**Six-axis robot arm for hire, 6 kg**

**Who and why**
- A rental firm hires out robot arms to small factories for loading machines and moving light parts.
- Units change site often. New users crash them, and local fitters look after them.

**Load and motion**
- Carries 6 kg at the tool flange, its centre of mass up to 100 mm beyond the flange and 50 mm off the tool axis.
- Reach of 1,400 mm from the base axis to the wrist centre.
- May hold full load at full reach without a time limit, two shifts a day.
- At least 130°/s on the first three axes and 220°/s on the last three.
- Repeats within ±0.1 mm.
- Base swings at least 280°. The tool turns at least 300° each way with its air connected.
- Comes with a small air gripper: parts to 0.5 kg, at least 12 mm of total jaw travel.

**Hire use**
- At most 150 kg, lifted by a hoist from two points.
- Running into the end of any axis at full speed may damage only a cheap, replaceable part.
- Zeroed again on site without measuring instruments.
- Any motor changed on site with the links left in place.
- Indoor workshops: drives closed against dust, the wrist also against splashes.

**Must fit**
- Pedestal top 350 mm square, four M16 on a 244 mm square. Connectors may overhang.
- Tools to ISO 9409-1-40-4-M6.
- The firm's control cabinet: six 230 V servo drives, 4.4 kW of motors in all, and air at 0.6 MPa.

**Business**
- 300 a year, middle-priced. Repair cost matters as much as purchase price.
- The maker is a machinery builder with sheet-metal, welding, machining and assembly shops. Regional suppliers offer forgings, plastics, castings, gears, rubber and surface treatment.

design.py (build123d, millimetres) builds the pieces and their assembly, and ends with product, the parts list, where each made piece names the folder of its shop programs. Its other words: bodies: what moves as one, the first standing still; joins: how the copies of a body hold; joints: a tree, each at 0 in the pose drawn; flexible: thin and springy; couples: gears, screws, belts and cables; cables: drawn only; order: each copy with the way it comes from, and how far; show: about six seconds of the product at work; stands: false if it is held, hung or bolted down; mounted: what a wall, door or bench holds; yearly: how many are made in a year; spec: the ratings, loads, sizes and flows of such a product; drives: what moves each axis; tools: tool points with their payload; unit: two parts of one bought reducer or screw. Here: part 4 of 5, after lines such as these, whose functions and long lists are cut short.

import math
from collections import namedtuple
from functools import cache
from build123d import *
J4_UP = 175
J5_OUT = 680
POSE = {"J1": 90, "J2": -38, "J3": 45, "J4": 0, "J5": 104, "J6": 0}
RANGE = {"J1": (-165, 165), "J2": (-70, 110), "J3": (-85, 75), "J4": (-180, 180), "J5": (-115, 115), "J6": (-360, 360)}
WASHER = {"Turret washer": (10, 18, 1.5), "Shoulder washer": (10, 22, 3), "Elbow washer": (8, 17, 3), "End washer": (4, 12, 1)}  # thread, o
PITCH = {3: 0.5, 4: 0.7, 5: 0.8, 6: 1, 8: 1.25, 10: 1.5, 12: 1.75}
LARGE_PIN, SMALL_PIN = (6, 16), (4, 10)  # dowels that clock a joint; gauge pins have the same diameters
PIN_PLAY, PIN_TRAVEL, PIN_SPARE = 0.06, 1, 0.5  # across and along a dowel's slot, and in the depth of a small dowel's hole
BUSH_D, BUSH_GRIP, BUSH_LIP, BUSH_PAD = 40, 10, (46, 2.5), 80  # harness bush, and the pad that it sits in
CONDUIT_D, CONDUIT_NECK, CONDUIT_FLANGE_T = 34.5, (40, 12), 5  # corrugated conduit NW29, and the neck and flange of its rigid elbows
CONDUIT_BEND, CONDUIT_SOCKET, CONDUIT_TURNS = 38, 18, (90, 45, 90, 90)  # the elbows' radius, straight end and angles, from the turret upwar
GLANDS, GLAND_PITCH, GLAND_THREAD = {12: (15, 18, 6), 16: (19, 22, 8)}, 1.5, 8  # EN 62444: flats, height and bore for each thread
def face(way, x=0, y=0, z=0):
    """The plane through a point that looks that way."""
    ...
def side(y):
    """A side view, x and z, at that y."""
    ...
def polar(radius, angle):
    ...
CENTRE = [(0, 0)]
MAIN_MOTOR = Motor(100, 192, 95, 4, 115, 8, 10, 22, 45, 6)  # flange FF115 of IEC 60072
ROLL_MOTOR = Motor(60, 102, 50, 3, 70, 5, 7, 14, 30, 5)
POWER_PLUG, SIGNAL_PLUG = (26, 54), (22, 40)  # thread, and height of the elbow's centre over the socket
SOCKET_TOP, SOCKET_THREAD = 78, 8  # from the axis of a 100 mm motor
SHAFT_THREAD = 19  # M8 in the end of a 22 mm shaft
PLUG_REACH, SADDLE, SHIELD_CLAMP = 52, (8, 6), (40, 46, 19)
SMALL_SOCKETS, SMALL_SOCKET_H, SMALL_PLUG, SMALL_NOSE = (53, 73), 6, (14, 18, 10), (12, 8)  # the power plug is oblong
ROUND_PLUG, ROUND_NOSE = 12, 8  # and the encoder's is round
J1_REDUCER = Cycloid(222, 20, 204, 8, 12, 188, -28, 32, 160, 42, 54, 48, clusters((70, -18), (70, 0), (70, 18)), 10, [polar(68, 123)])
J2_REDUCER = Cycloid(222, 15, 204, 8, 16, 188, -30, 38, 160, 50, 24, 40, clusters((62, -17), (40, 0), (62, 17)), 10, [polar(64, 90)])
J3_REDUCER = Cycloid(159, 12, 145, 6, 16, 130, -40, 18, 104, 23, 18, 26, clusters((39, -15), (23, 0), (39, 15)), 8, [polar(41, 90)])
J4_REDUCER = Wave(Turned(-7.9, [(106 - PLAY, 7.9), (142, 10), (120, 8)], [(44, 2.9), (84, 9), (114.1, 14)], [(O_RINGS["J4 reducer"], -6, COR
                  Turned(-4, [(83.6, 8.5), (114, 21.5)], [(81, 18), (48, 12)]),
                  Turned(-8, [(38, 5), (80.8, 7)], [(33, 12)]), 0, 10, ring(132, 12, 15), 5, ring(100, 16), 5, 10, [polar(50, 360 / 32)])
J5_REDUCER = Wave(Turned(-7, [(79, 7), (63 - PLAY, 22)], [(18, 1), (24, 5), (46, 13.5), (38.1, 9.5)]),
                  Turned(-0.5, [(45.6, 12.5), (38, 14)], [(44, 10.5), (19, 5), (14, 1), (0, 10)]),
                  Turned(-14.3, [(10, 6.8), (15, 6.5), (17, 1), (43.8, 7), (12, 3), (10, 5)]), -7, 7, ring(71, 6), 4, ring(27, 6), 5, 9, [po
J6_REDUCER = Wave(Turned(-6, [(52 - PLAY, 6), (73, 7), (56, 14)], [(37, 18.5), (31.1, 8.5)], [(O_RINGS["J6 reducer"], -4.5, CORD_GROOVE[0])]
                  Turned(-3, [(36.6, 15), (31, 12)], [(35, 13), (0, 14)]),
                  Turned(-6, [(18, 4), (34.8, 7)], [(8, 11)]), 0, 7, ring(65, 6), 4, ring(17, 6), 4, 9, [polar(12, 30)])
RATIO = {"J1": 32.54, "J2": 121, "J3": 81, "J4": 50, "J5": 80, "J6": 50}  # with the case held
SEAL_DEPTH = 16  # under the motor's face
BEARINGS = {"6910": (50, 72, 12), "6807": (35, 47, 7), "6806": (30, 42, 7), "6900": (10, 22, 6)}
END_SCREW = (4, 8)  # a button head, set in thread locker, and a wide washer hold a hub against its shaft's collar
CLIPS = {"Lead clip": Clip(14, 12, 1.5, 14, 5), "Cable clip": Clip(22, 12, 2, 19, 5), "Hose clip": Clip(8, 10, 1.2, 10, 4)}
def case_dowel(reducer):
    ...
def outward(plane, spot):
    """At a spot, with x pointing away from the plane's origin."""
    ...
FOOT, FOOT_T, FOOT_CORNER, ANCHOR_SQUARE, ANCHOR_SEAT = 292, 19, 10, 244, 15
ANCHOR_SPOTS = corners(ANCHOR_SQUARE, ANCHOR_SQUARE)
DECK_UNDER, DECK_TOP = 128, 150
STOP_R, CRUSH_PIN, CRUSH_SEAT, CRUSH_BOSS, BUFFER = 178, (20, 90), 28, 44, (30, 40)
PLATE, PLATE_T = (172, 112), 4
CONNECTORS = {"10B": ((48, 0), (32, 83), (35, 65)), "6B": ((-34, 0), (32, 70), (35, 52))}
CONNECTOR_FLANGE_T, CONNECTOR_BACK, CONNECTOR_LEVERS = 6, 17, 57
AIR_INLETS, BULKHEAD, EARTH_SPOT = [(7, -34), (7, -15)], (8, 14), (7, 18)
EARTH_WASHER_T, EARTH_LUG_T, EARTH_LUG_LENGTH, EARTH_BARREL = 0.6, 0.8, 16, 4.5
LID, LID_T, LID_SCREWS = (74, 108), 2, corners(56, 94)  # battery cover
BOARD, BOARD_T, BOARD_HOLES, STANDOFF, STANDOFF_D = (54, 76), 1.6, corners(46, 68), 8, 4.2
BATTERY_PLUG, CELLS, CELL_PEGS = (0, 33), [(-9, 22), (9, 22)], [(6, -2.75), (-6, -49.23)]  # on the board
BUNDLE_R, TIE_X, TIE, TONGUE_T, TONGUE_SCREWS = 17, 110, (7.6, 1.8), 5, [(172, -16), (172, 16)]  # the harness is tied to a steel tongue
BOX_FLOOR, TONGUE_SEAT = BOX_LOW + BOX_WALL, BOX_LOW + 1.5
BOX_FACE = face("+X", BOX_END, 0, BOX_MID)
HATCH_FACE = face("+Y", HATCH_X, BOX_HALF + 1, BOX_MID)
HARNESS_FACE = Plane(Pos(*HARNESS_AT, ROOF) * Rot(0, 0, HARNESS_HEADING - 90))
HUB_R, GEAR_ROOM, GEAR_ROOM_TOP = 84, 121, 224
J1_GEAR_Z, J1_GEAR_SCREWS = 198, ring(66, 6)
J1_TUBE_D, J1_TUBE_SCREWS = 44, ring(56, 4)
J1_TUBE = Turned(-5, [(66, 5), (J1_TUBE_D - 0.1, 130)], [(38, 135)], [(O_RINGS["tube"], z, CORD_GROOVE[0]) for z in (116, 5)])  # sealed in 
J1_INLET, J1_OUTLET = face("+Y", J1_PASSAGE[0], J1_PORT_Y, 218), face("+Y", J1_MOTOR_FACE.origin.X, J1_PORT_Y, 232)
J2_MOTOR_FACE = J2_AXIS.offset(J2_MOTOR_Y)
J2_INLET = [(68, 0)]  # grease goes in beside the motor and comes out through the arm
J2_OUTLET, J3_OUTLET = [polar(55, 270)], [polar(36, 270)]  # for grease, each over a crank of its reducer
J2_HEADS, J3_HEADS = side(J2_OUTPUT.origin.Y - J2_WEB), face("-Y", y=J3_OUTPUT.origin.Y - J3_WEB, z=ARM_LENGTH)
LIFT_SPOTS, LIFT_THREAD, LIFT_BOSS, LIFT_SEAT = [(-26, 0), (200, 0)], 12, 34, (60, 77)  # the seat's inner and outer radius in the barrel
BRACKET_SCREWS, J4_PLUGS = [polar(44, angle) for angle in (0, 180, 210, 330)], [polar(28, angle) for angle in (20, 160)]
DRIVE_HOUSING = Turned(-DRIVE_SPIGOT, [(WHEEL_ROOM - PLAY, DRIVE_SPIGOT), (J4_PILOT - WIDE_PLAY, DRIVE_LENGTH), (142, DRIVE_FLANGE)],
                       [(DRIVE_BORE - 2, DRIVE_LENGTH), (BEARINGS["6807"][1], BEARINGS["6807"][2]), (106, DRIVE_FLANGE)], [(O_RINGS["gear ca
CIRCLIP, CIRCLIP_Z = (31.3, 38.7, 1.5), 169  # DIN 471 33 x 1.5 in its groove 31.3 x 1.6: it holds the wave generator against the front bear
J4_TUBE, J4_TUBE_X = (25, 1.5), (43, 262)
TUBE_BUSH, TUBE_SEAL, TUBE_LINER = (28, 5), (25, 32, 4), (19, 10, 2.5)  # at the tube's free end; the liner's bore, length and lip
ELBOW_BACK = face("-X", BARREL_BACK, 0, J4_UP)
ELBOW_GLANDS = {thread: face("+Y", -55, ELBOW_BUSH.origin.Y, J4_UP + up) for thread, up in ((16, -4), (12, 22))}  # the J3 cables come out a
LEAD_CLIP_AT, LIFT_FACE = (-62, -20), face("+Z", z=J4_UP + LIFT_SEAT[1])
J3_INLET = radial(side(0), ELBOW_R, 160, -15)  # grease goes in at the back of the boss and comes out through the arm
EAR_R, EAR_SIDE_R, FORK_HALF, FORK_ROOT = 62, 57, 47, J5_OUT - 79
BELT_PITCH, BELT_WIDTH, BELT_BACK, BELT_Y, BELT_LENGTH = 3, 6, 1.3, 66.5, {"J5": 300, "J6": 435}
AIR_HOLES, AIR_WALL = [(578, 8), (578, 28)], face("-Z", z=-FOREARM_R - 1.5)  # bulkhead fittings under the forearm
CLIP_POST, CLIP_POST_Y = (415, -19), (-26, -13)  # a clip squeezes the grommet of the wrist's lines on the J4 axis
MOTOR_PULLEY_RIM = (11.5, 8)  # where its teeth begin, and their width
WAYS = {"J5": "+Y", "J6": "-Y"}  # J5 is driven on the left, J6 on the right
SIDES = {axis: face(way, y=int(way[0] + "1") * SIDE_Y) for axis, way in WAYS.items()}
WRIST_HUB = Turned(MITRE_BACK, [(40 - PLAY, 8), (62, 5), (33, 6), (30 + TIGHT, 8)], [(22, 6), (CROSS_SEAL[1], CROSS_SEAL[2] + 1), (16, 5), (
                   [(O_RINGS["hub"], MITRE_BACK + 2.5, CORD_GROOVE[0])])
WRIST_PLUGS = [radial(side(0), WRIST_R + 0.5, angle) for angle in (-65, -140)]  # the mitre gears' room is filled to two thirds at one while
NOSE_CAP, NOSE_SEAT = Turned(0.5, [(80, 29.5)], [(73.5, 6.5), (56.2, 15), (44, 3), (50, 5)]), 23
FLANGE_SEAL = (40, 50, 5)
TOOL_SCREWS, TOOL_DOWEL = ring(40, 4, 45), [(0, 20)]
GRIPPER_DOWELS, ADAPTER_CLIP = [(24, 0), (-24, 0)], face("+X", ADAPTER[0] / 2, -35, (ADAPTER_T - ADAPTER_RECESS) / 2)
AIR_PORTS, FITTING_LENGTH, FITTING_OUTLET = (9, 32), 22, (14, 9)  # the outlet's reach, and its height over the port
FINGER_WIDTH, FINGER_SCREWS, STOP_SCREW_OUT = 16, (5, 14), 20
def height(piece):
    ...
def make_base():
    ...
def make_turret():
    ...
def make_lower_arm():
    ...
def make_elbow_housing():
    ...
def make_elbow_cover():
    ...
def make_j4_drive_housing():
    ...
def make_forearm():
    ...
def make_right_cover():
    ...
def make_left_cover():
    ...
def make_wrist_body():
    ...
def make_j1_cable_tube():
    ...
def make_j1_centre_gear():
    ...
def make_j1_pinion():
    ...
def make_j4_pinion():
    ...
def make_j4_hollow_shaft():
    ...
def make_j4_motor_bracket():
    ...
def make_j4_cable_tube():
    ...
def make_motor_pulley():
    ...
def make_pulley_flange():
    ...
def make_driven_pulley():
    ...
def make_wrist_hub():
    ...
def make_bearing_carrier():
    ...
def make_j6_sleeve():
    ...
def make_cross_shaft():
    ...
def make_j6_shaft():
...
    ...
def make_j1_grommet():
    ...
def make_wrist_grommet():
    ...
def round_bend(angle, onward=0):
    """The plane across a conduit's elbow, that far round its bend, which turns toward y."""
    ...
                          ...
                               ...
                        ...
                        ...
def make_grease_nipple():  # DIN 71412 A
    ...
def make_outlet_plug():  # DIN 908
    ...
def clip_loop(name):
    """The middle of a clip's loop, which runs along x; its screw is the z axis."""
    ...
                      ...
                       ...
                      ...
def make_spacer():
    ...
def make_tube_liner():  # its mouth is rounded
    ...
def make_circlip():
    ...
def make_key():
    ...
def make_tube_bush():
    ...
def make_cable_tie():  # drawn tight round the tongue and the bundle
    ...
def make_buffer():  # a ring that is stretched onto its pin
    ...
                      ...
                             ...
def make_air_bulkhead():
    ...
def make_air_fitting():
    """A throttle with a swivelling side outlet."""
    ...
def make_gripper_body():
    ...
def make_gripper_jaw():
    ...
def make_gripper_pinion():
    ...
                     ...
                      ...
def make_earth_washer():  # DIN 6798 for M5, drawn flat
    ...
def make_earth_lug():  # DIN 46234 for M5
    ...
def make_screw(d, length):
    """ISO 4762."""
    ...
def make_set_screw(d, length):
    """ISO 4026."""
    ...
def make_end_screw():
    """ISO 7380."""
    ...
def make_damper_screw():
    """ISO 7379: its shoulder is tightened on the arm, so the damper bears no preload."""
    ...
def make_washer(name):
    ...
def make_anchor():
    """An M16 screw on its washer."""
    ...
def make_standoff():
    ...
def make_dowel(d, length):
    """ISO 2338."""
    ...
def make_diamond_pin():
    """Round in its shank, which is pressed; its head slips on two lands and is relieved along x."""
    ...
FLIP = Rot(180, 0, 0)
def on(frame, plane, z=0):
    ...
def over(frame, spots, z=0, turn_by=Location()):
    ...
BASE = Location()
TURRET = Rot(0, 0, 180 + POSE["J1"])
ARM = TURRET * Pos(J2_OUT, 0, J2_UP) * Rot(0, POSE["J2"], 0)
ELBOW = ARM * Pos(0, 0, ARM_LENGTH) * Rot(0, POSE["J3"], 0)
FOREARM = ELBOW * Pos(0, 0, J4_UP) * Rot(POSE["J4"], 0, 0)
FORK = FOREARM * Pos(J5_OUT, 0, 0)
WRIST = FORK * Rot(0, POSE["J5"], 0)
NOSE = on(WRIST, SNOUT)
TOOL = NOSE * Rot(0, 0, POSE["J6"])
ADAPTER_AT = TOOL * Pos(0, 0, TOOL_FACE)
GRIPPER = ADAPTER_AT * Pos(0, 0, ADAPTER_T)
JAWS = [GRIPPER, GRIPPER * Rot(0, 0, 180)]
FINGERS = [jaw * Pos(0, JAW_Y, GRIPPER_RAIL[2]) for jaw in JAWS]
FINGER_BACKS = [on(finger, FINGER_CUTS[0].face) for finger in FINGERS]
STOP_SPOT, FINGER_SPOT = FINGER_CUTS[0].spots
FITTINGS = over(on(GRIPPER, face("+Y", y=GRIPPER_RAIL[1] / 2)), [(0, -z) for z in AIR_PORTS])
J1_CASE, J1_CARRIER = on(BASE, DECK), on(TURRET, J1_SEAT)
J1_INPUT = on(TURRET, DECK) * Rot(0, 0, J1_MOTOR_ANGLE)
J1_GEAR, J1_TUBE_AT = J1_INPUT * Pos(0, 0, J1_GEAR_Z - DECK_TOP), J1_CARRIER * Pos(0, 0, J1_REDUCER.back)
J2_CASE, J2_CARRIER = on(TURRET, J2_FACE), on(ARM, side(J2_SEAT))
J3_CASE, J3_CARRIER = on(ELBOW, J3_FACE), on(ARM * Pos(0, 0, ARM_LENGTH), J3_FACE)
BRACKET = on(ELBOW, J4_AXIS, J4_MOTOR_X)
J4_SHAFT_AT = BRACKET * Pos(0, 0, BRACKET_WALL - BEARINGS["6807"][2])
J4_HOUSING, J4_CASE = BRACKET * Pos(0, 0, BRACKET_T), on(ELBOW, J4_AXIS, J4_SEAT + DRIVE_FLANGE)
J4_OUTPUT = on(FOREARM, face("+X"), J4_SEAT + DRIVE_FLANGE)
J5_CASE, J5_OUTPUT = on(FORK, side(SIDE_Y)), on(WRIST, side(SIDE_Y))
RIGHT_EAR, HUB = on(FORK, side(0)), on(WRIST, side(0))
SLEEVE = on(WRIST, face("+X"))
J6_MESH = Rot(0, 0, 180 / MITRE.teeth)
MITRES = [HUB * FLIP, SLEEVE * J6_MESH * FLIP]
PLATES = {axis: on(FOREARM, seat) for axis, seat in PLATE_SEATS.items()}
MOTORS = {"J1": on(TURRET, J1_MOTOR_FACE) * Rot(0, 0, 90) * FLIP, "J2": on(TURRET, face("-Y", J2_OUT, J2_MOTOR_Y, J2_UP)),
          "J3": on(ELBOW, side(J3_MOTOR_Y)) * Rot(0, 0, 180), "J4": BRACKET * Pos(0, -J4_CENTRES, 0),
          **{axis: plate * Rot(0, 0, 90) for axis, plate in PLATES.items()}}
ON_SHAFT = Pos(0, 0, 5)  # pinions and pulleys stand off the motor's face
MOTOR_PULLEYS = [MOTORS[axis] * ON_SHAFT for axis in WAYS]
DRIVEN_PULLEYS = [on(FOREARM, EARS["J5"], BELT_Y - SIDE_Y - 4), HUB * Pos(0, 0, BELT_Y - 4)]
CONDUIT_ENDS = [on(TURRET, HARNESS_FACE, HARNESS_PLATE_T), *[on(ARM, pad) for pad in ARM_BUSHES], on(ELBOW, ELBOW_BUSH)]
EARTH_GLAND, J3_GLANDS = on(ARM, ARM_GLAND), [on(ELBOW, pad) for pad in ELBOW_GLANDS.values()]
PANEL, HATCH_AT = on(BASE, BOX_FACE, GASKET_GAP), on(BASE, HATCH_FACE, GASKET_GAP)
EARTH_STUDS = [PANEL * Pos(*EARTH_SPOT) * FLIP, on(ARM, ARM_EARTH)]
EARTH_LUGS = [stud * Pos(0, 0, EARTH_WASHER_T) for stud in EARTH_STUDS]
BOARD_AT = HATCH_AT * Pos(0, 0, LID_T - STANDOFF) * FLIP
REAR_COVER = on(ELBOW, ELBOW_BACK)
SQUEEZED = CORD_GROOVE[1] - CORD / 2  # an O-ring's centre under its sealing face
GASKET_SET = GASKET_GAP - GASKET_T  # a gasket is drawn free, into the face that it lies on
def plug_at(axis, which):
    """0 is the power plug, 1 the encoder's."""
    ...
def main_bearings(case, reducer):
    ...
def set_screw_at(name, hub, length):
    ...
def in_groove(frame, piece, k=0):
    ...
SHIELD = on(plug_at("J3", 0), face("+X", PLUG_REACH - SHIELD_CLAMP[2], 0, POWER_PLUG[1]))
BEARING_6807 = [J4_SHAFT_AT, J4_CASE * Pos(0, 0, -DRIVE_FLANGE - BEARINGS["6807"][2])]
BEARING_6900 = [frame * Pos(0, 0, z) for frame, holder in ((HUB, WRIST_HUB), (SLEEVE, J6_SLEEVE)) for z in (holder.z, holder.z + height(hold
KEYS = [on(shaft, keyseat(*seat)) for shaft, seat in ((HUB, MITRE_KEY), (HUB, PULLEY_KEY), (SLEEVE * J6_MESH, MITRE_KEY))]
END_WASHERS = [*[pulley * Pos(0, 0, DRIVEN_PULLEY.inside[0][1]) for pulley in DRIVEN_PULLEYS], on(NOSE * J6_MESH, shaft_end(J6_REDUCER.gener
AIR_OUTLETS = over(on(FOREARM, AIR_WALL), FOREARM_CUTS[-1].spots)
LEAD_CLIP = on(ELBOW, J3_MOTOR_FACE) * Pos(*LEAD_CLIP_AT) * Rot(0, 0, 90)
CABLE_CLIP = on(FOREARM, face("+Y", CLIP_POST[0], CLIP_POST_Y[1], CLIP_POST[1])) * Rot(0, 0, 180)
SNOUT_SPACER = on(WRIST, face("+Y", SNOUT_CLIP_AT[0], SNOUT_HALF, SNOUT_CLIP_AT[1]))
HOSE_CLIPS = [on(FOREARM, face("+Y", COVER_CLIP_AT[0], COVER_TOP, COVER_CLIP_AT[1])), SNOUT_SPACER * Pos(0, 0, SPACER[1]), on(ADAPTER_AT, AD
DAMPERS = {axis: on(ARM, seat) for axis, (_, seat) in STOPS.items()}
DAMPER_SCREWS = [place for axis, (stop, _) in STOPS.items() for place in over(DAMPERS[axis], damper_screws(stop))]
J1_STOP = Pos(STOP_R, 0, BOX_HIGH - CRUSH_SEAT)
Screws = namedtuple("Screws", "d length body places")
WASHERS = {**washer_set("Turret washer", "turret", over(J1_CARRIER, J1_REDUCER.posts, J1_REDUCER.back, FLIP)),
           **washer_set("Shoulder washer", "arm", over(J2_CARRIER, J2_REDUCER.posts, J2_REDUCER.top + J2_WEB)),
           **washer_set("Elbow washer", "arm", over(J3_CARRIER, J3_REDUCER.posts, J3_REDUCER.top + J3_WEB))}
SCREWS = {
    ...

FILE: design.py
    "Rear stop screw": Screws(4, 35, "rear jaw", over(FINGER_BACKS[1], [STOP_SPOT], STOP_SCREW_OUT)),
    "Rear finger screw": Screws(4, 12, "rear jaw", over(FINGER_BACKS[1], [FINGER_SPOT]))}
GRUBS = {  # set screws in thread locker, and plugs in thread sealant
    "J1 pinion screw": Screws(5, 6, "J1 rotor", [set_screw_at("J1 pinion", MOTORS["J1"] * ON_SHAFT, 6)]),
    "J4 pinion screw": Screws(4, 6, "J4 rotor", [set_screw_at("J4 pinion", MOTORS["J4"] * ON_SHAFT, 6)]),
    "J5 motor pulley screw": Screws(3, 5, "J5 rotor", [set_screw_at("Motor pulley", MOTOR_PULLEYS[0], 5)]),
    "J6 motor pulley screw": Screws(3, 5, "J6 rotor", [set_screw_at("Motor pulley", MOTOR_PULLEYS[1], 5)]),
    "Cross mitre screw": Screws(3, 5, "cross shaft", [set_screw_at("Mitre gear", MITRES[0], 5)]),
    "J6 mitre screw": Screws(3, 5, "J6 input", [set_screw_at("Mitre gear", MITRES[1], 5)]),
    "J2 grease plug": Screws(6, 8, "turret", over(on(TURRET, J2_MOTOR_FACE), J2_INLET)),
    "J3 grease plug": Screws(6, 8, "elbow", [on(ELBOW, J3_INLET, -1)]),
    "Arm grease plug": Screws(6, 8, "arm", over(on(ARM, J2_HEADS), J2_OUTLET) + over(on(ARM, J3_HEADS), J3_OUTLET)),
    "J4 grease plug": Screws(6, 8, "elbow", over(BRACKET, J4_PLUGS, 0, FLIP)),
    "Wrist grease plug": Screws(6, 8, "wrist", [on(WRIST, port, -0.5) for port in WRIST_PLUGS]),
    "Lifting plug": Screws(LIFT_THREAD, 12, "elbow", over(on(ELBOW, LIFT_FACE), LIFT_SPOTS))}


def dowel_set(pin, body, frame, spots, z=0):
    """Pins that stand half in each of two faces, which meet at that z."""
    return Screws(*pin, body, over(frame, spots, z - pin[1] / 2))


PINS = {  # the piece that each is pressed into, and the pins
    "J1 case dowel": ("J1 reducer case", dowel_set(LARGE_PIN, "base", J1_CASE, case_dowel(J1_REDUCER))),
    "J2 case dowel": ("J2 reducer case", dowel_set(LARGE_PIN, "turret", J2_CASE, case_dowel(J2_REDUCER))),
    "J3 case dowel": ("J3 reducer case", dowel_set(LARGE_PIN, "elbow", J3_CASE, case_dowel(J3_REDUCER))),
    "J1 dowel": ("J1 reducer carrier", dowel_set(LARGE_PIN, "turret", J1_CARRIER, J1_REDUCER.dowel, J1_REDUCER.top)),
    "J2 dowel": ("J2 reducer carrier", dowel_set(LARGE_PIN, "arm", J2_CARRIER, J2_REDUCER.dowel, J2_REDUCER.top)),
    "J3 dowel": ("J3 reducer carrier", dowel_set(LARGE_PIN, "arm", J3_CARRIER, J3_REDUCER.dowel, J3_REDUCER.top)),
    "J4 dowel": ("Forearm", Screws(*SMALL_PIN, "forearm", [outward(Plane(J4_OUTPUT), spot).offset(output_face(J4_REDUCER) + PIN_SPARE - SMALL_PIN[1] / 2).location for spot in J4_REDUCER.dowel])),
    "J5 dowel": ("Wrist body", dowel_set(SMALL_PIN, "wrist", J5_OUTPUT, J5_REDUCER.dowel, output_face(J5_REDUCER) + PIN_SPARE)),
    "J6 dowel": ("J6 flexspline", dowel_set(SMALL_PIN, "flange", TOOL, J6_REDUCER.dowel, output_face(J6_REDUCER))),
    "Dowel": ("Tool flange", dowel_set((6, 10), "flange", ADAPTER_AT, TOOL_DOWEL, -1)),
    "Gripper dowel": ("Adapter plate", dowel_set(SMALL_PIN, "flange", GRIPPER, GRIPPER_DOWELS)),
    "J1 stop pin": ("Base", Screws(*CRUSH_PIN, "base", [J1_STOP]))}
DOWELS = {name: pins for name, (_, pins) in PINS.items()}
FASTENERS = {**SCREWS, **GRUBS, **WASHERS, **DOWELS}


def screws(name):
    d, length, _, places = FASTENERS[name]
    return [place * (make_screw if name in SCREWS else make_set_screw)(d, length) for place in places]


def washers(name):
    return [place * make_washer(name) for place in WASHERS[name].places]


def dowels(name):
    d, length, _, places = DOWELS[name]
    return [place * make_dowel(d, length) for place in places]


# ================================================================ the harness but for its ends at the motors
FRAMES = {"base": BASE, "turret": TURRET, "arm": ARM, "elbow": ELBOW, "forearm": FOREARM, "wrist": WRIST, "flange": GRIPPER}
FORWARD, BACKWARD, LEFT, RIGHT, UPWARD, DOWNWARD = (1, 0, 0), (-1, 0, 0), (0, 1, 0), (0, -1, 0), (0, 0, 1), (0, 0, -1)
INNER_LAYER, OUTER_LAYER, PACKED = 6, 13, 0.85  # radii in a grommet, and their share in a conduit
LAY = {"base": -80, "shoulder loop": 65, "elbow loop": -85, "bow": -30}  # degrees that the bundle is laid round in these legs; a loop is untwisted at mid range
Strand = namedtuple("Strand", "d place")
LINES = {"earth": Strand(3, (0, 0)),
         **{name: Strand(d, polar(INNER_LAYER, angle)) for name, d, angle in (
             ("air 1", 4, -30), ("air 2", 4, 30), ("J5 power", 5, -90), ("J5 encoder", 5, -150), ("J6 power", 5, 150), ("J6 encoder", 5, 90))},
         **{name: Strand(d, polar(OUTER_LAYER, angle)) for name, d, angle in (
             ("J1 power", 8, -90), ("J1 encoder", 6, -135), ("J2 power", 8, 45), ("J2 encoder", 6, 90),
             ("J3 power", 8, 180), ("J3 encoder", 6, 135), ("J4 power", 5, 0), ("J4 encoder", 5, -45))}}
COIL_AT, COIL_R, COIL_PITCH, COIL_TURNS = (92, 69, -26), 22, 9, 3  # beside the nose, in the wrist's frame
J1_MOUTH = J1_TUBE_AT * Pos(0, 0, J1_TUBE.z + height(J1_TUBE))


def station(body, point, heading, frame=None):
    frame = frame or FRAMES[body]
    return body, (frame * Pos(*point)).position, ((frame * Pos(*heading)).position - frame.position).normalized()


def stations(body, *rows):
    return [station(body, *row) for row in rows]


def gripped(body, frame, way):
    """Straight through a grommet, along its z or against it."""
    return [station(body, (0, 0, z), (0, 0, way), frame) for z in (-BUSH_GRIP - 1, BUSH_LIP[1] + 1)[::way]]


def bent(body, end, way):
    """Round the bend of a conduit's elbow, outward or inward."""
    return [station(body, (0, 0, 0), (0, 0, way), on(CONDUIT_ENDS[end], round_bend(angle))) for angle in range(0, CONDUIT_TURNS[end] + 1, 45)[::way]]


def mouth(body, end, way):
    """Where a conduit leaves its elbow, or enters it."""
    return station(body, (0, 0, 0), (0, 0, way), on(CONDUIT_ENDS[end], round_bend(CONDUIT_TURNS[end], CONDUIT_SOCKET)))


def out_of_gland(body, frame, thread):
    return [station(body, (0, 0, z), UPWARD, frame) for z in (-GLAND_THREAD - 4, GLANDS[thread][1] + 1)]


def clipped(body, name, frame, way, shift=0):
    _, y, z = clip_loop(name)
    return [station(body, (x * way * (CLIPS[name].width / 2 + 1), y + shift, z), (way, 0, 0), frame) for x in (-1, 1)]


# The bundle's centre line, leg by leg. It is gripped on both sides of every joint, and runs in conduit wherever it is outside.
TRUNK = {
    # a spiral under the deck shares the twist of J1
    "base": stations("base", ((TIE_X, 0, BOX_FLOOR + TONGUE_T + BUNDLE_R), BACKWARD), ((47, -31, 64), (-6, -8, 0)), ((-1, -85, 55), (-8, -5, -3)), ((-65, -82, 33), (-8, 6, -3)),
                     ((-80, -21, 24), (4, 9, 1)), ((-29, 12, 50), (8, 0, 6)), ((0, 0, 112), UPWARD)),
    "J1 tube": gripped("turret", J1_MOUTH, 1),
    "turret": gripped("turret", CONDUIT_ENDS[0], 1) + bent("turret", 0, 1),
    # One coil of 880 mm, which opens like a spring as J2 goes forward: R105 or more through the whole range, and 140 degrees of twist a metre
    "shoulder loop": [mouth("turret", 0, 1),
                      *stations("turret", ((-182, 41, 414), (-16, 12, -2)), ((-249, 143, 386), (-2, 19, -5)), ((-204, 253, 366), (15, 13, -1)),
                                ((-88, 276, 384), (18, -6, 6)), ((-11, 198, 434), (6, -17, 9)), ((-6, 93, 499), (-2, -16, 12))),
                      mouth("arm", 1, -1)],
    "arm inlet": bent("arm", 1, -1) + gripped("arm", CONDUIT_ENDS[1], -1),
    "arm": stations("arm", ((-27, -85, 257), (-14, -10, 100)), ((-37, -90, 338), (-14, -8, 100))),
    "arm outlet": gripped("arm", CONDUIT_ENDS[2], 1) + bent("arm", 2, 1),
    # One bow of 780 mm behind the J3 motor, within the same limits
    "elbow loop": [mouth("arm", 2, 1),
                   *stations("arm", ((-208, 11, 373), (-19, 4, 6)), ((-293, 49, 433), (-10, 9, 15)), ((-306, 98, 525), (5, 9, 17)),
                             ((-241, 135, 605), (17, 4, 10)), ((-136, 143, 639), (20, -1, 3)), ((-24, 135, 645), (20, -2, 1))),
                   mouth("elbow", 3, -1)],
    "elbow inlet": bent("elbow", 3, -1) + gripped("elbow", CONDUIT_ENDS[3], -1),
    # a bow in the elbow gives J4's half turn more than 500 mm between two grommets; the wrist's lines are rated for 360 degrees a metre
    "bow": stations("elbow", ((1, 42, 191), (-11, -14, 9)), ((-14, 21, 201), (-6, -19, 3)), ((2, -11, 187), (17, -1, -11)), ((J4_TUBE_X[0] - 6, 0, J4_UP), FORWARD)),
    "forearm": clipped("forearm", "Cable clip", CABLE_CLIP, -1)}
CONDUITS = [TRUNK["shoulder loop"], TRUNK["elbow loop"]]


def bundle():
    """A plane across the bundle at each of its stations."""
    across, last, legs = Vector(LEFT), Vector(BACKWARD), {}
    for leg, rows in TRUNK.items():
        for body, point, heading in rows:
            if last.cross(heading).length > 1e-6:
                across = across.rotate(Axis((0, 0, 0), last.cross(heading)), last.get_angle(heading))
            if leg in LAY and leg in legs:
                across = across.rotate(Axis((0, 0, 0), heading), LAY[leg] / (len(rows) - 1))
            legs.setdefault(leg, []).append((body, Plane(point, across, heading)))
            last = heading
    return legs


def grommet_at(frame, leg):
    """A grommet is turned so that its holes meet the lines."""
    across = min((plane for _, plane in BUNDLE[leg]), key=lambda plane: (plane.origin - frame.position).length)
    return Plane(frame.position, across.x_dir, Plane(frame).z_dir).location


BUNDLE = bundle()
J1_GROMMET = grommet_at(J1_MOUTH, "J1 tube")
WRIST_GROMMET = grommet_at(on(FOREARM, face("+X", CLIP_POST[0] + CLIPS["Cable clip"].width / 2)), "forearm")
HARNESS_BUSHES = [grommet_at(end, leg) for end, leg in zip(CONDUIT_ENDS, ("turret", "arm inlet", "arm outlet", "elbow inlet"))]


def strand(line, last):
    """One line of the bundle, to the end of that leg."""
    legs = list(BUNDLE)[:list(BUNDLE).index(last) + 1]
    return [(body, plane.from_local_coords(Vector(LINES[line].place) * (PACKED if leg.endswith("loop") else 1)), plane.z_dir) for leg in legs for body, plane in BUNDLE[leg]]


def into_plug(axis, which, body):
    if axis in ("J1", "J2", "J3"):
        return station(body, (PLUG_REACH, 0, (POWER_PLUG, SIGNAL_PLUG)[which][1]), BACKWARD, plug_at(axis, which))
    return station(body, ((SMALL_PLUG[1], ROUND_PLUG)[which] / 2, 0, SMALL_PLUG[2] / 2), BACKWARD, plug_at(axis, which))


def at_connector(size, x, y, heading=DOWNWARD):
    return station("base", (x, y, PLATE_T - CONNECTOR_BACK), heading, PANEL * Pos(*CONNECTORS[size][0]))


def cable(d, finish, points):
    return {"d": d, "finish": finish, "through": [[body, [round(v, 1) + 0 for v in point], [round(v, 3) + 0 for v in heading]] for body, point, heading in points]}


def motor_cable(axis, which, last, *own, held=()):
    """From the base's power or signal connector, along the bundle and through what else holds it, to the motor's plug."""
    body, line = {"J1": "turret", "J2": "turret", "J3": "elbow", "J4": "elbow"}.get(axis, "forearm"), axis + (" power", " encoder")[which]
    points = strand(line, last)
    _, y, z = points[0][1] - TRUNK["base"][0][1]
    return cable(LINES[line].d, "black rubber", [at_connector(("10B", "6B")[which], y, z), *points, *held, *stations(body, *own), into_plug(axis, which, body)])

def j3_lead(which, shift, inside, *outside):
    """It turns round in the elbow, leaves by its gland and is clipped beside the motor."""
    return [station("elbow", *inside), *out_of_gland("elbow", J3_GLANDS[which], list(ELBOW_GLANDS)[which]), *stations("elbow", *outside), *clipped("elbow", "Lead clip", LEAD_CLIP, 1, shift)]


def air_tube(k):
    """From the base's bulkhead to the forearm's."""
    x, y = AIR_HOLES[k]
    return cable(4, "clear", [station("base", (*AIR_INLETS[k], PLATE_T - BULKHEAD[0]), DOWNWARD, PANEL), *strand(f"air {k + 1}", "forearm"),
                              *stations("forearm", ((476, y, -30), FORWARD), ((x - 20, y, -30), FORWARD)), station("forearm", (0, 0, -BULKHEAD[0]), UPWARD, AIR_OUTLETS[k])])


def air_hose(k):
    """From the forearm to the gripper, clipped on both sides of J5 and of J6. A bow follows J5; the coil's 415 mm pay out the 300 that a whole turn of J6 takes."""
    (x, y), (reach, level), shift, port = AIR_HOLES[k], FITTING_OUTLET, 2 - 4 * k, AIR_PORTS[k]
    coil = [station("wrist", Vector(COIL_AT) + (COIL_PITCH * (turned / 360 + k / 2 - 0.5), *polar(COIL_R, turned)), (COIL_PITCH / 2 / math.pi, *polar(COIL_R, turned + 90)))
            for turned in range(120, 121 + 360 * COIL_TURNS, 60)]
    return cable(4, "clear", [
        station("forearm", (0, 0, BULKHEAD[1]), UPWARD, AIR_OUTLETS[k]), *stations("forearm", ((x + shift, y + 24, -92 + shift), LEFT), ((x + 8, 84, -58 - shift), (1, 1, 3))),
        *clipped("forearm", "Hose clip", HOSE_CLIPS[0], 1, shift), *stations("forearm", ((J5_OUT, 96 - shift, 0), (10, 3, 5)), ((J5_OUT + 22, 106 - shift, -14), (0, 0, -1)), ((J5_OUT - 2, 93 - shift, -36), (-6, -3, -4))),
        *clipped("wrist", "Hose clip", HOSE_CLIPS[1], 1, shift), *coil,
        *clipped("flange", "Hose clip", HOSE_CLIPS[2], -1, shift), station("flange", (reach + 23, 10 * k - 10, port + 7 - 5 * k), LEFT),
        station("flange", (reach + 18, 0, level - 18), UPWARD, FITTINGS[k]), station("flange", (reach, 0, level), BACKWARD, FITTINGS[k])])


def into_lug(body, lug):
    return station(body, (0, EARTH_LUG_LENGTH, EARTH_BARREL / 2 + 0.2), RIGHT, lug)


CABLES = [
    motor_cable("J1", 0, "J1 tube", ((-38, 5, 300), (-7, 1, 5)), ((-102, 30, 320), (-8, 5, 1)), ((-164, 124, 341), (1, 10, 1))),
    motor_cable("J1", 1, "J1 tube", ((-36, 9, 312), (-7, -1, 6)), ((-104, 35, 352), (-5, 7, 5)), ((-155, 121, 409), (2, 9, 5))),
    motor_cable("J2", 0, "J1 tube", ((20, 12, 304), (2, 5, 8)), ((33, 46, 350), (1, 6, 8)), ((36, 100, 444), (0, 4, 9)), ((46, 136, 551), (2, 1, 9))),
    motor_cable("J2", 1, "J1 tube", ((20, 26, 296), (4, 6, 7)), ((36, 64, 326), (1, 8, 6)), ((24, 165, 470), (0, 6, 8)), ((46, 214, 548), (3, 2, 8))),
    motor_cable("J3", 0, "elbow inlet", ((-101, 75, -62), (-8, 7, -17)), ((-106, 102, -121), (12, 7, -15)), ((-83, 107, -132), FORWARD),
                held=j3_lead(0, -3, ((-30, 41, 177), (-19, 0, -5)), ((-58, 128, 144), (-2, 0, -20)), ((-66, 90, 85), (-2, -18, -9)))),
    motor_cable("J3", 1, "elbow inlet", ((-86, 85, -30), (0, 17, -10)), ((-84, 154, -100), (2, 17, -10)),
                held=j3_lead(1, 4, ((-28, 40, 195), (-20, 0, 1)), ((-68, 123, 175), (-10, 0, -17)), ((-82, 85, 88), (0, -15, -13)))),
    motor_cable("J4", 0, "elbow inlet", ((7, 36, 176), (-13, -15, -4))),
    motor_cable("J4", 1, "elbow inlet", ((-4, 36, 170), (-19, -7, 0))),
    motor_cable("J5", 0, "forearm", ((476, -7, -33), FORWARD), ((518, -7, -33), FORWARD)),
    motor_cable("J5", 1, "forearm", ((476, -27, -33), FORWARD), ((518, -27, -33), FORWARD)),
    motor_cable("J6", 0, "forearm", ((444, -4, 19), (12, 3, 16)), ((459, 1, 26), (19, 7, -2))),  # both bow between the grommet and their plugs
    motor_cable("J6", 1, "forearm", ((442, 5, 15), (15, 7, 11)), ((462, 18, 23), (16, 12, -3))),
    air_tube(0),
    air_tube(1),
    air_hose(0),
    air_hose(1),
    *[cable(CONDUIT_D, "black plastic", run) for run in CONDUITS],  # closed corrugated conduit
    # The battery lead's slack lets the cover come off and turn over with its board plugged in; it is too short to reach the turret's screws.
    cable(3, "red plastic", [station("base", (*BATTERY_PLUG, BOARD_T + 7), UPWARD, BOARD_AT),
                             *stations("base", ((138, 30, 112), (-1, -4, 0)), ((132, -42, 112), RIGHT), ((151, -62, 112), FORWARD), ((173, -47, 111), (1, 2, 0))),
                             at_connector("6B", 0, 21, UPWARD)]),
    cable(3, "#8fb523 plastic", [at_connector("10B", -10, 22), *stations("base", ((176, 22, 96), (0, -1, -1)), ((191, 7, 79), FORWARD)), into_lug("base", EARTH_LUGS[0])]),
    cable(3, "#8fb523 plastic", [at_connector("10B", 0, 0), *strand("earth", "arm inlet"), station("arm", (-49, -82, 240), (-2, 0, 1)), *out_of_gland("arm", EARTH_GLAND, 12),
                                 *stations("arm", ((-76, -11, 266), UPWARD), ((-76, -25, 278), RIGHT)), into_lug("arm", EARTH_LUGS[1])])]


if __name__ == "__main__":
    assembly = Compound(children=[
        BASE * make_base(),  # Base-1
        *[place * make_anchor() for place in over(BASE, ANCHOR_SPOTS, ANCHOR_SEAT)],  # Anchor
        on(BASE, BOX_FACE, GASKET_SET) * make_panel_gasket(),  # Panel gasket-1
        PANEL * make_connector_plate(),  # Connector plate-1
        PANEL * Pos(*CONNECTORS["10B"][0], PLATE_T) * make_connector(),  # Connector-1
        PANEL * Pos(*CONNECTORS["6B"][0], PLATE_T) * make_signal_connector(),  # Signal connector-1
        *[place * make_air_bulkhead() for place in over(PANEL, AIR_INLETS, PLATE_T) + AIR_OUTLETS],  # Air bulkhead
        *[place * make_earth_washer() for place in EARTH_STUDS],  # Earth washer
        *[place * make_earth_lug() for place in EARTH_LUGS],  # Earth lug
        EARTH_LUGS[0] * Pos(0, 0, EARTH_LUG_T) * make_earth_nut(),  # Earth nut-1
        Pos(0, 0, BOX_FLOOR) * make_harness_tongue(),  # Harness tongue-1
        Pos(TIE_X, 0, BOX_FLOOR) * make_cable_tie(),  # Cable tie-1
        on(BASE, HATCH_FACE, GASKET_SET) * make_hatch_gasket(),  # Hatch gasket-1
        HATCH_AT * make_battery_cover(),  # Battery cover-1
        *[place * make_standoff() for place in over(HATCH_AT, BOARD_HOLES, LID_T, FLIP)],  # Standoff
        BOARD_AT * make_battery_board(),  # Battery board-1
        J1_STOP * Pos(0, 0, CRUSH_PIN[1] - BUFFER[1]) * make_buffer(),  # Buffer-1

        J1_CASE * make_j1_reducer_case(),  # J1 reducer case-1
        *[place * make_j1_reducer_bearing() for place in main_bearings(J1_CASE, J1_REDUCER)],  # J1 main bearing
        J1_CARRIER * make_j1_reducer_carrier(),  # J1 reducer carrier-1
        J1_CARRIER * make_j1_reducer_discs(),  # J1 reducer discs-1
        J1_INPUT * make_j1_input_gear(),  # J1 input gear-1
        J1_GEAR * make_j1_centre_gear(),  # J1 centre gear-1
        J1_GEAR * Pos(0, 0, GEAR_ROOM_TOP - J1_GEAR_Z) * make_bearing_6910_inner(),  # Bearing 6910 inner-1
        J1_GEAR * Pos(0, 0, GEAR_ROOM_TOP - J1_GEAR_Z) * make_bearing_6910_outer(),  # Bearing 6910 outer-1
        TURRET * make_turret(),  # Turret-1
        on(TURRET, J1_INLET) * make_grease_nipple(),  # Grease nipple-1
        on(TURRET, J1_OUTLET) * make_outlet_plug(),  # Outlet plug-1
        J1_TUBE_AT * make_j1_cable_tube(),  # J1 cable tube-1
        *[in_groove(J1_TUBE_AT, J1_TUBE, k) * make_o_ring("tube") for k in (0, 1)],  # Tube O-ring
        J1_GROMMET * make_j1_grommet(),  # J1 grommet-1
        MOTORS["J1"] * Pos(0, 0, MAIN_MOTOR.pilot_h + SQUEEZED) * make_o_ring("motor"),  # Motor O-ring-1
        MOTORS["J1"] * ON_SHAFT * make_j1_pinion(),  # J1 pinion-1
        on(TURRET, HARNESS_FACE) * make_harness_plate(),  # Harness plate-1
        *[place * make_harness_bush() for place in HARNESS_BUSHES],  # Harness bush
        *[place * make_conduit_elbow() for place, angle in zip(CONDUIT_ENDS, CONDUIT_TURNS) if angle == 90],  # Conduit elbow
        CONDUIT_ENDS[1] * make_conduit_half_elbow(),  # Conduit half elbow-1
        *[place * make_small_gland() for place in (EARTH_GLAND, J3_GLANDS[1])],  # Small gland
        J3_GLANDS[0] * make_large_gland(),  # Large gland-1
        *[MOTORS[axis] * make_main_motor_stator() for axis in ("J1", "J2")],  # Main motor stator
        *[MOTORS[axis] * make_main_motor_rotor() for axis in ("J1", "J2")],  # Main motor rotor
        *[MOTORS[axis] * make_main_motor_brake() for axis in ("J1", "J2")],  # Main motor brake
        *[MOTORS[axis] * make_main_motor_encoder() for axis in ("J1", "J2")],  # Main motor encoder
        *[plug_at(axis, 0) * make_power_plug() for axis in ("J1", "J2", "J3")],  # Power plug
        *[plug_at(axis, 1) * make_encoder_plug() for axis in ("J1", "J2", "J3")],  # Encoder plug
        *[case * Pos(0, 0, SQUEEZED) * make_o_ring("main case") for case in (J1_CASE, J2_CASE)],  # Main case O-ring
        *[carrier * Pos(0, 0, size.top - SQUEEZED) * make_o_ring("main carrier") for carrier, size in ((J1_CARRIER, J1_REDUCER), (J2_CARRIER, J2_REDUCER))],  # Main carrier O-ring

        J2_CASE * make_j2_reducer_case(),  # J2 reducer case-1
        *[place * make_j2_reducer_bearing() for place in main_bearings(J2_CASE, J2_REDUCER)],  # J2 main bearing
        J2_CARRIER * make_j2_reducer_carrier(),  # J2 reducer carrier-1
        J2_CARRIER * make_j2_reducer_discs(),  # J2 reducer discs-1
        J2_CASE * make_j2_input_gear(),  # J2 input gear-1
        *[MOTORS[axis] * Pos(0, 0, SEAL_DEPTH) * FLIP * make_input_seal() for axis in ("J2", "J3")],  # Input seal
        ARM * make_lower_arm(),  # Lower arm-1
        DAMPERS["J2"] * make_j2_damper(),  # J2 damper-1
        DAMPERS["J3"] * make_j3_damper(),  # J3 damper-1
        *[place * make_damper_screw() for place in DAMPER_SCREWS],  # Damper screw

        ELBOW * make_elbow_housing(),  # Elbow housing-1
        J3_CASE * make_j3_reducer_case(),  # J3 reducer case-1
        *[place * make_j3_reducer_bearing() for place in main_bearings(J3_CASE, J3_REDUCER)],  # J3 main bearing
        J3_CARRIER * make_j3_reducer_carrier(),  # J3 reducer carrier-1
        J3_CARRIER * make_j3_reducer_discs(),  # J3 reducer discs-1
        J3_CASE * Rot(0, 0, 180) * make_j3_input_gear(),  # J3 input gear-1
        J3_CASE * Pos(0, 0, SQUEEZED) * make_o_ring("elbow case"),  # Elbow case O-ring-1
        J3_CARRIER * Pos(0, 0, J3_REDUCER.top - SQUEEZED) * make_o_ring("elbow carrier"),  # Elbow carrier O-ring-1
        MOTORS["J3"] * make_elbow_motor_stator(),  # Elbow motor stator-1
        MOTORS["J3"] * make_elbow_motor_rotor(),  # Elbow motor rotor-1
        MOTORS["J3"] * make_elbow_motor_brake(),  # Elbow motor brake-1
        MOTORS["J3"] * make_elbow_motor_encoder(),  # Elbow motor encoder-1
        SHIELD * make_shield_clamp(),  # Shield clamp-1
        REAR_COVER * make_elbow_cover(),  # Elbow cover-1
        on(ELBOW, ELBOW_BACK, GASKET_SET) * make_elbow_gasket(),  # Elbow gasket-1
        LEAD_CLIP * make_lead_clip(),  # Lead clip-1

        BRACKET * make_j4_motor_bracket(),  # J4 motor bracket-1
        BRACKET * Pos(0, 0, TUBE_SEAL[2]) * make_tube_bush(),  # Tube bush-1
        BRACKET * Pos(0, 0, TUBE_SEAL[2]) * FLIP * make_tube_seal(),  # Tube seal-1
        MOTORS["J4"] * Pos(0, 0, ROLL_MOTOR.pilot_h + SQUEEZED) * make_o_ring("roll motor"),  # Roll motor O-ring-1
        MOTORS["J4"] * make_roll_motor_stator(),  # Roll motor stator-1
        MOTORS["J4"] * make_roll_motor_rotor(),  # Roll motor rotor-1
        MOTORS["J4"] * make_roll_motor_brake(),  # Roll motor brake-1
        MOTORS["J4"] * make_roll_motor_encoder(),  # Roll motor encoder-1
        MOTORS["J4"] * ON_SHAFT * make_j4_pinion(),  # J4 pinion-1
        J4_SHAFT_AT * make_j4_hollow_shaft(),  # J4 hollow shaft-1
        *[place * make_bearing_6807_inner() for place in BEARING_6807],  # Bearing 6807 inner
        *[place * make_bearing_6807_outer() for place in BEARING_6807],  # Bearing 6807 outer
        J4_HOUSING * make_j4_drive_housing(),  # J4 drive housing-1
        in_groove(J4_HOUSING, DRIVE_HOUSING) * make_o_ring("gear case"),  # Gear case O-ring-1
        in_groove(J4_CASE, J4_REDUCER.housing) * make_o_ring("J4 reducer"),  # J4 reducer O-ring-1
        J4_CASE * make_j4_reducer_housing(),  # J4 reducer housing-1
        J4_CASE * make_j4_wave_generator(),  # J4 wave generator-1
        J4_SHAFT_AT * Pos(0, 0, CIRCLIP_Z) * make_circlip(),  # Circlip-1
        J4_OUTPUT * make_j4_flexspline(),  # J4 flexspline-1
        J4_OUTPUT * Pos(0, 0, output_face(J4_REDUCER) - SQUEEZED) * make_o_ring("J4 output"),  # J4 output O-ring-1
        FOREARM * make_forearm(),  # Forearm-1
        on(FOREARM, face("+X"), J4_TUBE_X[0]) * make_j4_cable_tube(),  # J4 cable tube-1
        *[on(FOREARM, face(way, x)) * make_tube_liner() for way, x in zip(("-X", "+X"), J4_TUBE_X)],  # Tube liner
        CABLE_CLIP * make_cable_clip(),  # Cable clip-1
        WRIST_GROMMET * make_wrist_grommet(),  # Wrist grommet-1
        *[on(FOREARM, plane, GASKET_SET) * make_cover_gasket() for plane in SIDES.values()],  # Cover gasket
        FOREARM * make_right_cover(),  # Right cover-1
        FOREARM * make_left_cover(),  # Left cover-1

        *[PLATES[axis] * make_motor_plate() for axis in WAYS],  # Motor plate
        *[MOTORS[axis] * make_wrist_motor_stator() for axis in WAYS],  # Wrist motor stator
        *[MOTORS[axis] * make_wrist_motor_rotor() for axis in WAYS],  # Wrist motor rotor
        *[MOTORS[axis] * make_wrist_motor_brake() for axis in WAYS],  # Wrist motor brake
        *[MOTORS[axis] * make_wrist_motor_encoder() for axis in WAYS],  # Wrist motor encoder
        *[plug_at(axis, 0) * make_small_plug() for axis in ("J4", "J5", "J6")],  # Small plug
        *[plug_at(axis, 1) * make_small_encoder_plug() for axis in ("J4", "J5", "J6")],  # Small encoder plug
        *[place * make_motor_pulley() for place in MOTOR_PULLEYS],  # Motor pulley
        *[place * Pos(0, 0, z) * make_pulley_flange() for place in MOTOR_PULLEYS for z in (MOTOR_PULLEY_RIM[0] - 1, sum(MOTOR_PULLEY_RIM))],  # Pulley flange
        *[place * make_driven_pulley() for place in DRIVEN_PULLEYS],  # Driven pulley
        *[place * make_washer("End washer") for place in END_WASHERS],  # End washer
        *[place * Pos(0, 0, WASHER["End washer"][2]) * make_end_screw() for place in END_WASHERS],  # End screw
        *[place * make_key() for place in KEYS],  # Key
        on(FORK, side(BELT_Y)) * make_j5_belt(),  # J5 belt-1
        on(FORK, side(-BELT_Y)) * make_j6_belt(),  # J6 belt-1

        WRIST * make_wrist_body(),  # Wrist body-1
        J5_CASE * make_j5_reducer_housing(),  # J5 reducer housing-1
        J5_CASE * make_j5_input_bearing(),  # J5 input bearing-1
        J5_OUTPUT * make_j5_pilot_bearing(),  # J5 pilot bearing-1
        J5_CASE * make_j5_wave_generator(),  # J5 wave generator-1
        J5_OUTPUT * make_j5_flexspline(),  # J5 flexspline-1
        HUB * make_wrist_hub(),  # Wrist hub-1
        in_groove(HUB, WRIST_HUB) * make_o_ring("hub"),  # Hub O-ring-1
        RIGHT_EAR * make_bearing_carrier(),  # Bearing carrier-1
        HUB * Pos(0, 0, FORK_HALF) * make_bearing_6806_inner(),  # Bearing 6806 inner-1
        RIGHT_EAR * Pos(0, 0, FORK_HALF) * make_bearing_6806_outer(),  # Bearing 6806 outer-1
        HUB * make_cross_shaft(),  # Cross shaft-1
        BEARING_6900[0] * Pos(0, 0, BEARINGS["6900"][2] + 1) * make_cross_seal(),  # Cross seal-1
        *[place * make_bearing_6900_inner() for place in BEARING_6900],  # Bearing 6900 inner
        *[place * make_bearing_6900_outer() for place in BEARING_6900],  # Bearing 6900 outer
        *[place * make_mitre_gear() for place in MITRES],  # Mitre gear
        SLEEVE * make_j6_sleeve(),  # J6 sleeve-1
        SLEEVE * J6_MESH * make_j6_shaft(),  # J6 shaft-1
        NOSE * make_j6_reducer_housing(),  # J6 reducer housing-1
        in_groove(NOSE, J6_REDUCER.housing) * make_o_ring("J6 reducer"),  # J6 reducer O-ring-1
        NOSE * J6_MESH * make_j6_wave_generator(),  # J6 wave generator-1
        TOOL * make_j6_flexspline(),  # J6 flexspline-1
        NOSE * make_nose_cap(),  # Nose cap-1
        NOSE * Pos(0, 0, NOSE_CAP.z + height(NOSE_CAP) - FLANGE_SEAL[2]) * make_flange_seal(),  # Flange seal-1
        TOOL * make_tool_flange(),  # Tool flange-1

        ADAPTER_AT * make_adapter_plate(),  # Adapter plate-1
        GRIPPER * make_gripper_body(),  # Gripper body-1
        *[place * make_gripper_jaw() for place in JAWS],  # Gripper jaw
        GRIPPER * make_gripper_pinion(),  # Gripper pinion-1
        *[place * Pos(*STOP_SPOT) * make_lock_nut() for place in FINGER_BACKS],  # Lock nut
        *[place * make_finger() for place in FINGERS],  # Finger
        *[place * make_air_fitting() for place in FITTINGS],  # Air fitting
        SNOUT_SPACER * make_spacer(),  # Spacer-1
        *[place * make_hose_clip() for place in HOSE_CLIPS],  # Hose clip

        *dowels("J1 case dowel"),  # J1 case dowel
        *dowels("J2 case dowel"),  # J2 case dowel
        *dowels("J3 case dowel"),  # J3 case dowel
        *dowels("J1 dowel"),  # J1 dowel
        *dowels("J2 dowel"),  # J2 dowel
        *dowels("J3 dowel"),  # J3 dowel
        *[place * make_diamond_pin() for place in DOWELS["J4 dowel"].places],  # J4 dowel
        *dowels("J5 dowel"),  # J5 dowel
        *dowels("J6 dowel"),  # J6 dowel
        *dowels("Dowel"),  # Dowel
        *dowels("Gripper dowel"),  # Gripper dowel
        *dowels("J1 stop pin"),  # J1 stop pin
        *washers("Turret washer"),  # Turret washer
        *washers("Shoulder washer"),  # Shoulder washer
        *washers("Elbow washer"),  # Elbow washer
        *screws("Panel screw"),  # Panel screw
        *screws("Connector screw"),  # Connector screw
        *screws("Earth screw"),  # Earth screw
        *screws("Tongue screw"),  # Tongue screw
        *screws("Hatch screw"),  # Hatch screw
        *screws("Board screw"),  # Board screw
        *screws("J1 case screw"),  # J1 case screw
        *screws("J1 gear screw"),  # J1 gear screw
        *screws("Turret screw"),  # Turret screw
        *screws("J1 tube screw"),  # J1 tube screw
        *screws("J1 motor screw"),  # J1 motor screw
        *screws("Harness plate screw"),  # Harness plate screw
        *screws("Turret conduit screw"),  # Turret conduit screw
        *screws("J2 case screw"),  # J2 case screw
        *screws("J2 motor screw"),  # J2 motor screw
        *screws("J2 draw bolt"),  # J2 draw bolt
        *screws("Shoulder screw"),  # Shoulder screw
        *screws("Elbow screw"),  # Elbow screw
        *screws("Arm conduit screw"),  # Arm conduit screw
        *screws("Arm earth screw"),  # Arm earth screw
        *screws("Elbow conduit screw"),  # Elbow conduit screw
        *screws("Lead clip screw"),  # Lead clip screw
        *screws("J3 case screw"),  # J3 case screw
        *screws("J3 motor screw"),  # J3 motor screw
        *screws("J3 draw bolt"),  # J3 draw bolt
        *screws("J4 case screw"),  # J4 case screw
        *screws("Bracket screw"),  # Bracket screw
        *screws("J4 motor screw"),  # J4 motor screw
        *screws("Elbow cover screw"),  # Elbow cover screw
        *screws("Forearm screw"),  # Forearm screw
        *screws("J5 case screw"),  # J5 case screw
        *screws("Carrier screw"),  # Carrier screw
        *screws("J5 motor screw"),  # J5 motor screw
        *screws("J6 motor screw"),  # J6 motor screw
        *screws("J5 plate screw"),  # J5 plate screw
        *screws("J6 plate screw"),  # J6 plate screw
        *screws("Left cover screw"),  # Left cover screw
        *screws("Right cover screw"),  # Right cover screw
        *screws("Cable clip screw"),  # Cable clip screw
        *screws("Forearm clip screw"),  # Forearm clip screw
        *screws("Wrist clip screw"),  # Wrist clip screw
        *screws("Adapter clip screw"),  # Adapter clip screw
        *screws("Wrist screw"),  # Wrist screw
        *screws("Hub screw"),  # Hub screw
        *screws("Sleeve screw"),  # Sleeve screw
        *screws("Nose screw"),  # Nose screw
        *screws("Flange screw"),  # Flange screw
        *screws("Adapter screw"),  # Adapter screw
        *screws("Gripper screw"),  # Gripper screw
        *screws("Front finger screw"),  # Front finger screw
        *screws("Front stop screw"),  # Front stop screw
        *screws("Rear stop screw"),  # Rear stop screw
        *screws("Rear finger screw"),  # Rear finger screw
        *screws("J1 pinion screw"),  # J1 pinion screw
        *screws("J4 pinion screw"),  # J4 pinion screw
        *screws("J5 motor pulley screw"),  # J5 motor pulley screw
        *screws("J6 motor pulley screw"),  # J6 motor pulley screw
        *screws("Cross mitre screw"),  # Cross mitre screw
        *screws("J6 mitre screw"),  # J6 mitre screw
        *screws("J2 grease plug"),  # J2 grease plug
        *screws("J3 grease plug"),  # J3 grease plug
        *screws("Arm grease plug"),  # Arm grease plug
        *screws("J4 grease plug"),  # J4 grease plug
        *screws("Wrist grease plug"),  # Wrist grease plug
        *screws("Lifting plug"),  # Lifting plug
    ])


# ================================================================ the product
def at(frame, *point):
    return [round(value, 3) + 0 for value in (frame * Pos(*point or (0, 0, 0))).position]


def along(frame, *way):
    way = Vector(*way or (0, 0, 1)).normalized()
    return [round(value, 6) + 0 for value in (frame * Pos(way)).position - frame.position]


def each(name, *numbers):
    return [f"{name}-{number}" for number in numbers or (1,)]


def firsts(*names):
    return [f"{name}-1" for name in names]


def all_of(name):
    return each(name, *range(1, len(FASTENERS[name].places) + 1))


def made(name, material, finish):
    return {name: {"folder": name.lower().replace(" ", "_"), "material": material, "finish": finish}}


def bought(name, sold_as, finish, grams, material="steel", threads=()):
    return {name: {"bought": sold_as, "finish": finish, "material": material, "grams": grams, **({"threads": list(threads)} if threads else {})}}


def tapped(plane, spots, d, depth, pitch=None, male=False):
    return [{"male": male, "d": d, "pitch": pitch or PITCH[d], "from": at(plane.location, x, y, 0), "to": at(plane.location, x, y, -depth)} for x, y in spots]


def motor_pieces(name, motor, sold_as, grams):
    sockets = [tapped(face("+Y", 0, SOCKET_TOP, z), CENTRE, d, SOCKET_THREAD, 1.5, True) if d else [] for z, d in motor_sockets(motor)]
    shaft = tapped(Plane.XY.offset(motor.shaft_l), CENTRE, 8, SHAFT_THREAD) if motor.frame == 100 else []
    return {**bought(f"{name} stator", sold_as, BLACK, round(0.6 * grams), "aluminium", sockets[0]), **bought(f"{name} rotor", sold_as, "steel", round(0.22 * grams), "steel", shaft),
            **bought(f"{name} brake", sold_as, "steel", round(0.13 * grams)), **bought(f"{name} encoder", sold_as, BLACK, round(0.05 * grams), "aluminium", sockets[1])}


def cycloid_pieces(axis, reducer, size, grams):
    sold_as, hollow = f"cycloidal reducer size {size}, {RATIO[axis]}:1, with two angular main bearings and oil seal", reducer is J1_REDUCER
    under, top = face("-Z", z=reducer.back), Plane.XY.offset(reducer.top)
    taps = tapped(under, J1_TUBE_SCREWS, 4, 9) if hollow else tapped(top, reducer.posts, reducer.tap, 2 * reducer.tap + 2)
    gear = tapped(Plane.XY.offset(J1_GEAR_Z - DECK_TOP), J1_GEAR_SCREWS, 5, 10.9) if hollow else []
    return {**bought(f"{axis} reducer case", sold_as, "blackened steel", grams[0]), **bought(f"{axis} main bearing", sold_as, "steel", grams[1]),
            **bought(f"{axis} reducer carrier", sold_as, "blackened steel", grams[2], "steel", taps),
            **bought(f"{axis} reducer discs", sold_as, "steel", grams[3]), **bought(f"{axis} input gear", sold_as, "steel", grams[4], "steel", gear)}

def wave_pieces(axis, reducer, size, grams):
    sealed = reducer is J5_REDUCER
    sold_as = f"strain wave reducer size {size}, {RATIO[axis]}:1, with cross-roller output bearing" + ", and a keyed input shaft in two sealed ball bearings" * sealed
    taps = tapped(Plane.XY.offset(output_face(reducer)), reducer.taps, reducer.tap, reducer.tap_depth)
    end = tapped(face("-Z", z=reducer.generator.z), CENTRE, *END_SCREW) * sealed
    bearings = {**bought("J5 input bearing", sold_as, "steel", 7), **bought("J5 pilot bearing", sold_as, "steel", 5)} if sealed else {}
    return {**bought(f"{axis} reducer housing", sold_as, "blackened steel", grams[0]), **bought(f"{axis} flexspline", sold_as, "steel", grams[1], "steel", taps),
            **bought(f"{axis} wave generator", sold_as, "steel", grams[2], "steel", end), **bearings}


def bearing_pieces(name, grams):
    sold_as = "sealed deep-groove ball bearing {} {}x{}x{}".format(name, *BEARINGS[name])
    return {**bought(f"Bearing {name} inner", sold_as, "steel", round(0.53 * grams)), **bought(f"Bearing {name} outer", sold_as, "steel", round(0.47 * grams))}


def motor_unit(name, number=1):
    return [f"{name} {part}-{number}" for part in ("stator", "brake", "encoder", "rotor")]


def cycloid_unit(axis):
    return [f"{axis} reducer case-1", *each(f"{axis} main bearing", 1, 2), f"{axis} reducer carrier-1", f"{axis} reducer discs-1", f"{axis} input gear-1"]


def wave_unit(axis):
    return firsts(f"{axis} reducer housing", f"{axis} flexspline", f"{axis} wave generator", *["J5 input bearing", "J5 pilot bearing"] * (axis == "J5"))


def rings(name, number=1):
    return [f"Bearing {name} inner-{number}", f"Bearing {name} outer-{number}"]


def hinge(name, fixed, moving, frame, *axis):
    travel = {"range": [end - POSE[name] for end in RANGE[name]]} if name in RANGE else {}
    return {"name": name, "type": "hinge", "on": fixed, "moves": moving, "at": at(frame), "axis": along(frame, *axis), **travel}


def put(copies, frame=None, travel=0, *way):
    """A step of the order: the copies come in against the frame's z, or against another of its directions."""
    copies = [copies + "-1"] if isinstance(copies, str) else copies
    return {"put": copies, **({"from": along(frame, *way), "travel": travel} if frame else {})}


def drive_in(name, room=2):
    return put(all_of(name), FASTENERS[name].places[0], FASTENERS[name].length + room)


def press_from_behind(name, travel):
    return put(all_of(name), DOWELS[name].places[0], travel, *BACK)


def put_along(copies, frame, *moves):
    return {"put": copies, "path": [[round(a - b, 3) for a, b in zip(at(frame, *move), at(frame))] for move in moves]}


def group(name, *steps):
    return {"group": name, "steps": list(steps)}


BLUE, BLACK, OLIVE, BACK = "#0a7fe6 paint", "#1b1d1f paint", "#55663f paint", (0, 0, -1)
CASTING, BAR, GEAR_STEEL = "aluminium A356", "aluminium 6061-T6", "case-hardening steel 16MnCr5"
# These carry the load and are A356-T6: the foundry heat-treats them before they are machined. Their material names the alloy alone
T6_CASTINGS = ("Turret", "Lower arm", "Elbow housing", "Forearm", "Wrist body")


def screw_finish(name):
    painted = "cover" in name or name in ("Lifting plug", "Arm grease plug", "Wrist grease plug", "J3 grease plug", "Harness plate screw")
    return BLUE if painted else "zinc steel" if "stop" in name or "earth" in name.lower() else "blackened steel"


ANCHORS = each("Anchor", 1, 2, 3, 4)
BODIES = {
    "base": [*firsts("Base", "Connector plate", "Panel gasket", "Connector", "Signal connector", "Battery cover", "Hatch gasket", "Battery board", "Earth washer", "Earth lug", "Earth nut",
                     "Harness tongue", "Cable tie", "Buffer", "Main case O-ring"), *cycloid_unit("J1")[:3], *each("Air bulkhead", 1, 2), *each("Standoff", 1, 2, 3, 4), *ANCHORS],
    "turret": [*firsts("Turret", "Bearing 6910 outer", "J1 cable tube", "J1 grommet", "Motor O-ring", "Harness plate", "Harness bush", "Conduit elbow", "Main carrier O-ring", "Input seal",
                       "Grease nipple", "Outlet plug"),
               *cycloid_unit("J1")[3:5], *cycloid_unit("J2")[:3], *motor_unit("Main motor", 1)[:3], *motor_unit("Main motor", 2)[:3],
               *each("Power plug", 1, 2), *each("Encoder plug", 1, 2), *each("Tube O-ring", 1, 2), "Main case O-ring-2"],
    "arm": [*firsts("Lower arm", "Elbow carrier O-ring", "J2 damper", "J3 damper", "Conduit half elbow", "Small gland"), *cycloid_unit("J2")[3:5], *cycloid_unit("J3")[3:5], "Main carrier O-ring-2",
            *each("Harness bush", 2, 3), *each("Damper screw", 1, 2, 3, 4), "Conduit elbow-2", "Earth washer-2", "Earth lug-2"],
    "elbow": [*firsts("Elbow housing", "Elbow cover", "Elbow gasket", "Elbow case O-ring", "Shield clamp", "Lead clip", "J4 motor bracket", "Tube bush", "Tube seal", "Roll motor O-ring",
                      "J4 drive housing", "Gear case O-ring", "J4 reducer housing", "J4 reducer O-ring", "Small plug", "Small encoder plug"),
              *cycloid_unit("J3")[:3], *motor_unit("Elbow motor")[:3], *motor_unit("Roll motor")[:3], *each("Bearing 6807 outer", 1, 2),
              "Input seal-2", "Power plug-3", "Encoder plug-3", "Harness bush-4", "Conduit elbow-3", "Large gland-1", "Small gland-2"],
    "forearm": [*firsts("Forearm", "J4 flexspline", "J4 output O-ring", "J4 cable tube", "Right cover", "Left cover", "J5 belt", "J6 belt", "J5 reducer housing", "J5 input bearing", "Bearing carrier",
                        "Bearing 6806 outer", "Cable clip", "Wrist grommet", "Hose clip"), *each("Tube liner", 1, 2), *each("Cover gasket", 1, 2), *each("Motor plate", 1, 2),
                *motor_unit("Wrist motor", 1)[:3], *motor_unit("Wrist motor", 2)[:3], *each("Small plug", 2, 3), *each("Small encoder plug", 2, 3), *each("Air bulkhead", 3, 4)],
    "wrist": [*firsts("Wrist body", "J5 flexspline", "J5 pilot bearing", "Wrist hub", "Hub O-ring", "Bearing 6806 inner", "J6 sleeve", "J6 reducer housing", "J6 reducer O-ring", "Nose cap",
                      "Cross seal", "Flange seal", "Spacer"), *each("Bearing 6900 outer", 1, 2, 3, 4), "Hose clip-2"],
